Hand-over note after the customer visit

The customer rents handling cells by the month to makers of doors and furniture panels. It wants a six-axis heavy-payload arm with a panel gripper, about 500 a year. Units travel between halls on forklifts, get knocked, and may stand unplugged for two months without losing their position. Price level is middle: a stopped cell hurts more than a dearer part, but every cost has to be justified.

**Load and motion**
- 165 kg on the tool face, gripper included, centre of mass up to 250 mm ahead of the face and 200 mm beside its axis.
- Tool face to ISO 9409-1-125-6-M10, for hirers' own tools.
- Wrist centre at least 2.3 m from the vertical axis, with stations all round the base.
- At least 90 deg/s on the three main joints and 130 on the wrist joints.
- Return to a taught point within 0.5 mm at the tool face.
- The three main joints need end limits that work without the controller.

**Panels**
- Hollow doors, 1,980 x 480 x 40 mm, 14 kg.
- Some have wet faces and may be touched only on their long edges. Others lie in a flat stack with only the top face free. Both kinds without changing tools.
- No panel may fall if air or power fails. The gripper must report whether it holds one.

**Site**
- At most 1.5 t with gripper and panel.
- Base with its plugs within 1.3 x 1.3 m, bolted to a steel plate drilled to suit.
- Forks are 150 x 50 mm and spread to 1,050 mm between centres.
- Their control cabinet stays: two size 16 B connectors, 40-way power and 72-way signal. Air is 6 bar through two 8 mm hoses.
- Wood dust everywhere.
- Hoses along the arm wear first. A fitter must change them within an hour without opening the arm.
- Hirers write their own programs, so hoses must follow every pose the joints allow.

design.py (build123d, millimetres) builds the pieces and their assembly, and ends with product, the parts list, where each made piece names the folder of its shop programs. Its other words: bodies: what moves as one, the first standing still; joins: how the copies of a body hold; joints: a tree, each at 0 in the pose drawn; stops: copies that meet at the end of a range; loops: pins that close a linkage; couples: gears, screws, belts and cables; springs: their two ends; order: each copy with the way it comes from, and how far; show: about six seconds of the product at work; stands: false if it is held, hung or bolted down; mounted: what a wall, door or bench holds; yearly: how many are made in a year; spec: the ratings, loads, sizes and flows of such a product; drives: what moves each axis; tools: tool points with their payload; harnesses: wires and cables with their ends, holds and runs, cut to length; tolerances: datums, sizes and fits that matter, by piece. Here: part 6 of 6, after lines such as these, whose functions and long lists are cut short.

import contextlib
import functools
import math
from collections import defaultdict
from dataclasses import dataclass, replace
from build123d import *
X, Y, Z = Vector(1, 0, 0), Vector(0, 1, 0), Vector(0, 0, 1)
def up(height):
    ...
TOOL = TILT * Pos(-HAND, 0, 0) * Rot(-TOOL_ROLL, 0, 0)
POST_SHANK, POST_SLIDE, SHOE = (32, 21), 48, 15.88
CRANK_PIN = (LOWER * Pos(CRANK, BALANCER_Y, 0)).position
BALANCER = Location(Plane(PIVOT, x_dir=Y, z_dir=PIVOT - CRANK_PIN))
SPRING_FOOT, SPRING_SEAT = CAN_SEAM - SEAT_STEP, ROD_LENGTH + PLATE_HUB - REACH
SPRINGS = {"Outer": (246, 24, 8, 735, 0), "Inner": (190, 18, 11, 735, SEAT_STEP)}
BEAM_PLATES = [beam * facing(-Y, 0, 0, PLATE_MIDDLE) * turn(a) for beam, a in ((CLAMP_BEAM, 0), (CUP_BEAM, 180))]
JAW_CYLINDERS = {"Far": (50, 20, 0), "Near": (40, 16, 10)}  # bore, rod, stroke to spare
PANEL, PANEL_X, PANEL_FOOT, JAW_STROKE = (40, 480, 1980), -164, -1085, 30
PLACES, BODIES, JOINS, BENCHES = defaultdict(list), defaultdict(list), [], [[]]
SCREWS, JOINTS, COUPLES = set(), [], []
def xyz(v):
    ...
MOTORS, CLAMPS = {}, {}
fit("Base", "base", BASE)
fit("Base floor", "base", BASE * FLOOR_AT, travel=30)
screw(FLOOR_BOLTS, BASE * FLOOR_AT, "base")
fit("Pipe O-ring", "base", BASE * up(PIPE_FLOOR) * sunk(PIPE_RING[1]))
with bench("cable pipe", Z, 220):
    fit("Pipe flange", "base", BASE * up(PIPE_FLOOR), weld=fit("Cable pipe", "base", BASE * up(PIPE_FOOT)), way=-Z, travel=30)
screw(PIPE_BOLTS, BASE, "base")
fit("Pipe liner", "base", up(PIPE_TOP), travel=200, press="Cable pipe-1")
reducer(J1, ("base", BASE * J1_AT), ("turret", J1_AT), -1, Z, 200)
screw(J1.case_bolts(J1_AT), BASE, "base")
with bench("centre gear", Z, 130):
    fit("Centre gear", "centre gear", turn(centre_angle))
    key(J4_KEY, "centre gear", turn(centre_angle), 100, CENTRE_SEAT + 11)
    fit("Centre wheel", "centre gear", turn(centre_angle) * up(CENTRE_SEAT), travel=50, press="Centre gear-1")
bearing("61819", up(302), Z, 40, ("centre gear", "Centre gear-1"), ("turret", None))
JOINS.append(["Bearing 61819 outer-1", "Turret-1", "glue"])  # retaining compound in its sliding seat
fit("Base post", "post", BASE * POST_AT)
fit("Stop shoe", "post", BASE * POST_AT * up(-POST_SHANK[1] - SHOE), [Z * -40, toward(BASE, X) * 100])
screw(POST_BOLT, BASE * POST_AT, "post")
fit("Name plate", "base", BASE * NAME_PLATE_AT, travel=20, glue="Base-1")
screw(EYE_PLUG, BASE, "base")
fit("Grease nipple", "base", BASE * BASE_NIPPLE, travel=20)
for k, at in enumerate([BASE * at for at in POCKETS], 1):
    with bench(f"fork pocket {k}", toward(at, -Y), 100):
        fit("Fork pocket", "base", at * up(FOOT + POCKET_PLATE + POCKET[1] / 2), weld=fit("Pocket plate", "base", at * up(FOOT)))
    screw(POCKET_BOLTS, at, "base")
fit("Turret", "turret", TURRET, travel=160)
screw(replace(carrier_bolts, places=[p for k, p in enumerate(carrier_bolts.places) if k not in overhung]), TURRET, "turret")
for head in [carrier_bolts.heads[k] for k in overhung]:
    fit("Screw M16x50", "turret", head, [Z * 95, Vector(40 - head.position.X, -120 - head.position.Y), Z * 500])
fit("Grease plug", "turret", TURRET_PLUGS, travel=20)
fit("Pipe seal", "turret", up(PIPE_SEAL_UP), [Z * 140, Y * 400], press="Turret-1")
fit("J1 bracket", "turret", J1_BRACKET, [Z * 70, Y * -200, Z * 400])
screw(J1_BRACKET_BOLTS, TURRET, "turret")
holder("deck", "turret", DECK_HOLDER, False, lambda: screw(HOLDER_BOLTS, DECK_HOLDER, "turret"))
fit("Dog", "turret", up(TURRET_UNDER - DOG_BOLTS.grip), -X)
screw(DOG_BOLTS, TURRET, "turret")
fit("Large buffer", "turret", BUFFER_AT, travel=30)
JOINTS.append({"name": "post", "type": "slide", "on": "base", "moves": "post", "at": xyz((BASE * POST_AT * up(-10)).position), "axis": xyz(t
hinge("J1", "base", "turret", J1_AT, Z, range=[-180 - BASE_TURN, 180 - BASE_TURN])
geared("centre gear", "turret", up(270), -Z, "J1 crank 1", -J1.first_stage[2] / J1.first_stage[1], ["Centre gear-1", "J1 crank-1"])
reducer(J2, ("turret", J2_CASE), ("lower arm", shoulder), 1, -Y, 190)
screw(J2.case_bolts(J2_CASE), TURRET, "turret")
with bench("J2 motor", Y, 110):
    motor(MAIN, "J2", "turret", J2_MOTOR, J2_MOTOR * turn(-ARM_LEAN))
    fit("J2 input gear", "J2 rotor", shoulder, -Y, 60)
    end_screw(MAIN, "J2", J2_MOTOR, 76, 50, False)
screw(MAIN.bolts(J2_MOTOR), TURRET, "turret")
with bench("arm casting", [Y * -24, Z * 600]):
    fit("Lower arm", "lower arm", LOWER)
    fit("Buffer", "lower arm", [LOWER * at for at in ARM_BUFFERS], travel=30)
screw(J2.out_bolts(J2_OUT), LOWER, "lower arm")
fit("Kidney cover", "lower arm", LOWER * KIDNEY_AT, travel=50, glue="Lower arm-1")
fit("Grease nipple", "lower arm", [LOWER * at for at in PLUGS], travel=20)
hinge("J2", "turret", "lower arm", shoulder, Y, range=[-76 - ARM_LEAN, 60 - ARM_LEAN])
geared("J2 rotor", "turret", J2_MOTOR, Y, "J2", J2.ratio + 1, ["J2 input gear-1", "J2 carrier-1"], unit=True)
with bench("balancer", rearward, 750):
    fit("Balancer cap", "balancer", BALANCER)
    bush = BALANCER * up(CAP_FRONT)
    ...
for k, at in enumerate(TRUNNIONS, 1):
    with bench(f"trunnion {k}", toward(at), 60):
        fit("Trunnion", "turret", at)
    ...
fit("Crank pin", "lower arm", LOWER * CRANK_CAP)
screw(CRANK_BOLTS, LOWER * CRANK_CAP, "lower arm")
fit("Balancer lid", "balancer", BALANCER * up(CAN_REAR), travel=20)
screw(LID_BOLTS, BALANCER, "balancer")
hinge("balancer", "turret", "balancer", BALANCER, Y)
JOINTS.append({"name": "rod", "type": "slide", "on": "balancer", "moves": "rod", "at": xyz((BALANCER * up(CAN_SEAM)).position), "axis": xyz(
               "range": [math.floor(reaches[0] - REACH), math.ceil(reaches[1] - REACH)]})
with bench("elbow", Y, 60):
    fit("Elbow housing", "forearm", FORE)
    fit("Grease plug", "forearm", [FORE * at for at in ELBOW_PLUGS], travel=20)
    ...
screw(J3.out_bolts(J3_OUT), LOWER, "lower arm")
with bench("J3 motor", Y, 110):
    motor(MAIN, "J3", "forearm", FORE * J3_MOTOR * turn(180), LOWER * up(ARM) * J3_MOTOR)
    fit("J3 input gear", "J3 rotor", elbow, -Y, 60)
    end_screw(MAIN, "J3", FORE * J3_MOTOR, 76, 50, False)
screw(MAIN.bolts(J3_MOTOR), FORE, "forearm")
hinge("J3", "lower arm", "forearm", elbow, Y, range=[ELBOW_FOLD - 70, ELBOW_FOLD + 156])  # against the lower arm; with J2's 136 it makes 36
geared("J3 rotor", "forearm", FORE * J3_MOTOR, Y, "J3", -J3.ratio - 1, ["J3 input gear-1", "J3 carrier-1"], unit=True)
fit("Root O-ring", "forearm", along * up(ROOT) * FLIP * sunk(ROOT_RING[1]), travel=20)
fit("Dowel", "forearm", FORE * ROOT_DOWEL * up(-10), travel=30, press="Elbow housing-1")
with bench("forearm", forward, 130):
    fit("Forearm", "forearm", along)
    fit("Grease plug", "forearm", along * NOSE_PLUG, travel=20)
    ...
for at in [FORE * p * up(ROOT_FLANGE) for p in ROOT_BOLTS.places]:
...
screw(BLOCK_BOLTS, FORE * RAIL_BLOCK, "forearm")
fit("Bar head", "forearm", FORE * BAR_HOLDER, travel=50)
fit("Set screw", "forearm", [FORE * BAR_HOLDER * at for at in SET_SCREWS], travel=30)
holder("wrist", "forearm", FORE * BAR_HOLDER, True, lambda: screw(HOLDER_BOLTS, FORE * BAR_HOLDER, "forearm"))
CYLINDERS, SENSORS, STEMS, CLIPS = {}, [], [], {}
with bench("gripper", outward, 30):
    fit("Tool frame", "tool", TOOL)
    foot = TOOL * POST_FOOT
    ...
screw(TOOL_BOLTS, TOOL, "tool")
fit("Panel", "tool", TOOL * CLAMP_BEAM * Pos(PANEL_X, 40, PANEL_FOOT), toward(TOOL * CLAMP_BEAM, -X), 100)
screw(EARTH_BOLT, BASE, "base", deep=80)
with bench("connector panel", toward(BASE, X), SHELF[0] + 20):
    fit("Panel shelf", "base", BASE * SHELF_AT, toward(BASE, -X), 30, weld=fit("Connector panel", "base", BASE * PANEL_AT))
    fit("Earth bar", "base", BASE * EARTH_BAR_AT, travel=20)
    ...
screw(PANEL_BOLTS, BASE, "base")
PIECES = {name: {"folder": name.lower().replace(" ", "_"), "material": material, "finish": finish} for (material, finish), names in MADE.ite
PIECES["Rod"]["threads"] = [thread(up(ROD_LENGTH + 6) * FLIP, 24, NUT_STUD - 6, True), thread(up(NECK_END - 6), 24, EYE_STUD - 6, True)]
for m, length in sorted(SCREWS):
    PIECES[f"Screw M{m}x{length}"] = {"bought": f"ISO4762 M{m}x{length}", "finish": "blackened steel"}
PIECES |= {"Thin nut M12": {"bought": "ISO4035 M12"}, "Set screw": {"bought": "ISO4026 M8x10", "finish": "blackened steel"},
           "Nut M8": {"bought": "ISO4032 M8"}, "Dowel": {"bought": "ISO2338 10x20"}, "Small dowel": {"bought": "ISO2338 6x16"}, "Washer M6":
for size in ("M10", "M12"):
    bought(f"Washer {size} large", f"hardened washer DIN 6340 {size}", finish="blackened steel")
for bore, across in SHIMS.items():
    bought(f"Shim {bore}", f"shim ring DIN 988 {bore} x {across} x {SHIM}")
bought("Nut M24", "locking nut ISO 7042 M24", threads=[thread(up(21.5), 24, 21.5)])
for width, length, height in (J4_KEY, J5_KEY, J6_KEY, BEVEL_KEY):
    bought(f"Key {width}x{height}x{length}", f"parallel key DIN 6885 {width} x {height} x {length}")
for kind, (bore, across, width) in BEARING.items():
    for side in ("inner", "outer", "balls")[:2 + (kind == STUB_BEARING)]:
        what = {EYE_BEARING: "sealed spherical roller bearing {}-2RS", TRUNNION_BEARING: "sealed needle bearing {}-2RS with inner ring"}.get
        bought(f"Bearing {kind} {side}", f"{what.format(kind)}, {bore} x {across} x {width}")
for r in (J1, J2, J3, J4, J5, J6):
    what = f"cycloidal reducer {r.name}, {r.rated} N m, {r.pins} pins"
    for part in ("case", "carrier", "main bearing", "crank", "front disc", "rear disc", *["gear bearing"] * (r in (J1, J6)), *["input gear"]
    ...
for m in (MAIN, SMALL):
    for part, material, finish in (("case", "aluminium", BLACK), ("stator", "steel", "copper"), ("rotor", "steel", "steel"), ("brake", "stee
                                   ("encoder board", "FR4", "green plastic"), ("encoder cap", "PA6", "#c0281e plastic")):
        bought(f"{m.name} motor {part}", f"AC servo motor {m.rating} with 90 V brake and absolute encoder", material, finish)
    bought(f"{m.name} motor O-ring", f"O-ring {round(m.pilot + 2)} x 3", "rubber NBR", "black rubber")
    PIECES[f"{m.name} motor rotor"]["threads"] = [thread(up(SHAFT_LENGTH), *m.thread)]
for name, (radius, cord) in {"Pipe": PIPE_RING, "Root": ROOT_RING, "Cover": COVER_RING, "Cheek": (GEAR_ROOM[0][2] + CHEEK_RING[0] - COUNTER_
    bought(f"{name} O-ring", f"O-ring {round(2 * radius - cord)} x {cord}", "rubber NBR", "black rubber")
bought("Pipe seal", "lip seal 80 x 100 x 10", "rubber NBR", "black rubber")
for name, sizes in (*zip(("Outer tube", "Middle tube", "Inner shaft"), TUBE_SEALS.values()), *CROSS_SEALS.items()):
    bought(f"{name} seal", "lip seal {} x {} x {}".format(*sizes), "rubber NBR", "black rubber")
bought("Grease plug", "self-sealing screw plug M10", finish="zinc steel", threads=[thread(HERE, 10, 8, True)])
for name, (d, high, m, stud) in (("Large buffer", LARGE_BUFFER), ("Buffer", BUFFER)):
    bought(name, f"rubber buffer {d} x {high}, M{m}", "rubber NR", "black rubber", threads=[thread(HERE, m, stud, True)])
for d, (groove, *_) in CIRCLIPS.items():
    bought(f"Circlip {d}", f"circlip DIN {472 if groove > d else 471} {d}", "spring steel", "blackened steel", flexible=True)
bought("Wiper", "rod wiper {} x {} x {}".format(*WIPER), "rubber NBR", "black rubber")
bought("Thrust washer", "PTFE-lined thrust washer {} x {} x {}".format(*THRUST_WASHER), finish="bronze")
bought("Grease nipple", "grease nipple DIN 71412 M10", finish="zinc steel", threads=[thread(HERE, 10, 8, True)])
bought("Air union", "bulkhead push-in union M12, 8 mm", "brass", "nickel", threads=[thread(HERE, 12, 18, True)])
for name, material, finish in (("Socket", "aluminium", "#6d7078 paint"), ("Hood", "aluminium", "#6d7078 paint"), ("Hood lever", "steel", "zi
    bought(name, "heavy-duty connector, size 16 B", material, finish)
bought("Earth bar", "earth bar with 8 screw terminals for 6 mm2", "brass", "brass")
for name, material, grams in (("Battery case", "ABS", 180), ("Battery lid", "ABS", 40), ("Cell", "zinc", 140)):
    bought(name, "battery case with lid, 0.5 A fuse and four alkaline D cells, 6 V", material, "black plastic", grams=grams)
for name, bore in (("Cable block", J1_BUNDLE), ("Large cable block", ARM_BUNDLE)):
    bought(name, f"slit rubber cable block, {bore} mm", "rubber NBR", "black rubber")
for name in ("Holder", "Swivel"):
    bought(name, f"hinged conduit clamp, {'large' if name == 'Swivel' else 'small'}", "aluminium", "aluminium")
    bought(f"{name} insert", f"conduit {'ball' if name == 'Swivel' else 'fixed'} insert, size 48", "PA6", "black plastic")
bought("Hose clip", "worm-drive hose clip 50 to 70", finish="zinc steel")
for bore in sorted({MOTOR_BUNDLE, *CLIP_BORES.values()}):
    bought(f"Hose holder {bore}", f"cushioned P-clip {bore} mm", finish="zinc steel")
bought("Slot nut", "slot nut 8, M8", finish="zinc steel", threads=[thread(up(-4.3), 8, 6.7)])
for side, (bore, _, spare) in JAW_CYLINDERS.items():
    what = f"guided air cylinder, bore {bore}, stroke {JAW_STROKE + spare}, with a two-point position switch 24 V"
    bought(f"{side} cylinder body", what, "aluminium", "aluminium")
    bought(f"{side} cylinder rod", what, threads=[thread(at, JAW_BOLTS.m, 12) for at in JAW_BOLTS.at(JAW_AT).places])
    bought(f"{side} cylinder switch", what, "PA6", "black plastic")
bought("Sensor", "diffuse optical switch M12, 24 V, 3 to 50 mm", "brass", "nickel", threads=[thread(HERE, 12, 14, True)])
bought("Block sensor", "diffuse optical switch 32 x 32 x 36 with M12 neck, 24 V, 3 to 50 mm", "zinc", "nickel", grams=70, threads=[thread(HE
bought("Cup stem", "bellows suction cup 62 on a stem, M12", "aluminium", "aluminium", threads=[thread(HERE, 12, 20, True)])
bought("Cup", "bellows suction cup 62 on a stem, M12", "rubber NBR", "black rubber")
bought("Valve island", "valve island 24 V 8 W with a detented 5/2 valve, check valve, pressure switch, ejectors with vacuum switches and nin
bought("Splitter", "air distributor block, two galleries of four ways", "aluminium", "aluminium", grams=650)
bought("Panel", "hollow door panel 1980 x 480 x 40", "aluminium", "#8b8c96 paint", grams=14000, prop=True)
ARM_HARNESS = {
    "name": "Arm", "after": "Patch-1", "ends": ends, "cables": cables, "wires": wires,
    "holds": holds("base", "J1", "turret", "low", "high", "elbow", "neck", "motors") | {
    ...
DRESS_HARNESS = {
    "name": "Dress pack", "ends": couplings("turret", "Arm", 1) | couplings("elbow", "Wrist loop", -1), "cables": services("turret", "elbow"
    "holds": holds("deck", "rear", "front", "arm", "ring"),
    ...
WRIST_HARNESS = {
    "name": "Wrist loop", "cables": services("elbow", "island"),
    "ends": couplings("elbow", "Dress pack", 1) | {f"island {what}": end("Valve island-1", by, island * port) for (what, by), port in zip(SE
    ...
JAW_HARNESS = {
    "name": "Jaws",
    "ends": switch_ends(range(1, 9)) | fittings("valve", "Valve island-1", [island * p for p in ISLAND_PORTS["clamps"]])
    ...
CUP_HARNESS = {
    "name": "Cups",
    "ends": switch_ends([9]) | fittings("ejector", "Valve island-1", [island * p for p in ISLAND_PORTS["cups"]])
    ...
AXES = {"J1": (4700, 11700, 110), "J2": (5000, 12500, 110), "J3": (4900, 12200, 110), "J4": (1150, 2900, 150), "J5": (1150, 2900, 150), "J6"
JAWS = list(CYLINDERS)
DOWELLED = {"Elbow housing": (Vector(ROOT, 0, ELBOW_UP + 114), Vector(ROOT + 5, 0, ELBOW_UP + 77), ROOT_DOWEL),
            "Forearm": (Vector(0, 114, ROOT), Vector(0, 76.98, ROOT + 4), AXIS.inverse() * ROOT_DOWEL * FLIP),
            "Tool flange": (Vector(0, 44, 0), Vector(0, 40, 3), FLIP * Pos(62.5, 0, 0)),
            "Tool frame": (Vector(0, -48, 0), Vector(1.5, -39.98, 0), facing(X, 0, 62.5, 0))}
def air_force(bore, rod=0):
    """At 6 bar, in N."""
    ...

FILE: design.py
product = {
    "name": "Six-axis heavy-payload robot arm with panel gripper",
    "yearly": 500,
    "pieces": PIECES,
    "bodies": BODIES,
    "joins": JOINS,
    "joints": JOINTS,
    "stops": [{"joint": "post", "at": at, "between": ["Base post-1", "Base-1"]} for at in (-POST_SLIDE, POST_SLIDE)],
    "couples": COUPLES,
    "loops": [{"between": ["rod", "lower arm"], "at": xyz(CRANK_PIN), "axis": xyz(Y)}],
    "springs": [{"copy": f"{which} spring-1", "from": ["balancer", xyz((BALANCER * up(SPRING_FOOT - step)).position)], "to": ["rod", xyz((BALANCER * up(SPRING_SEAT - step)).position)]}
                for which, (*_, step) in SPRINGS.items()],
    # The J6 motor turns with J4 as well as with J5
    "drives": [{"joint": joint, "by": [MOTORS[joint][2].replace("case", "stator"), MOTORS[joint][4]], "rated": rated, "peak": peak, "speed": speed, "brake": True,
                **({"with": {"J5": "J4", "J6": "J5"}[joint]} if joint in ("J5", "J6") else {})} for joint, (rated, peak, speed) in AXES.items()]
    + [{"joint": name, "by": cylinder[:2], "rated": air_force(*JAW_CYLINDERS[side][:2]), "peak": air_force(JAW_CYLINDERS[side][0]), "speed": 200} for name, (side, _, cylinder) in CYLINDERS.items()],
    "harnesses": [ARM_HARNESS, DRESS_HARNESS, WRIST_HARNESS, JAW_HARNESS, CUP_HARNESS],
    "tools": [{"on": "Tool flange-1", "at": xyz(TOOL.position), "payload_kg": 165}],
    "tolerances": {"together": [["Tilt housing", "Cheek cover"]]} | {
        name: {"general": "ISO 2768-mK", "datums": [xyz(face), xyz(pilot)], "features": [{"at": xyz((dowel * up(-5)).position), "size": "H7", "position": 0.03}]} for name, (face, pilot, dowel) in DOWELLED.items()},
    "order": BENCHES[0],
    "stands": False,
    "mounted": ["Base-1"],
    "show": [{"move": {name: JAW_STROKE for name in JAWS}, "seconds": 0.4},
             {"move": {name: 0 for name in JAWS}, "seconds": 0.4},
             {"move": {"J2": 6, "J3": 13, "J4": -10, "J5": 5, "J6": 22}, "seconds": 1},
             {"move": {"J1": -100, "J2": -20, "J3": 45, "J4": -40, "J5": 36, "J6": 90}, "seconds": 1.8},
             {"move": {"J1": -185, "J2": -45, "J3": 48, "J4": -18, "J5": 62, "J6": 125}, "seconds": 1.8},
             {"move": {name: JAW_STROKE for name in JAWS}, "seconds": 0.4}],
    "spec": {"grams": 1170000 + 70000,
             "mates": [["Tool flange-1", "PCD 125"]]},
}
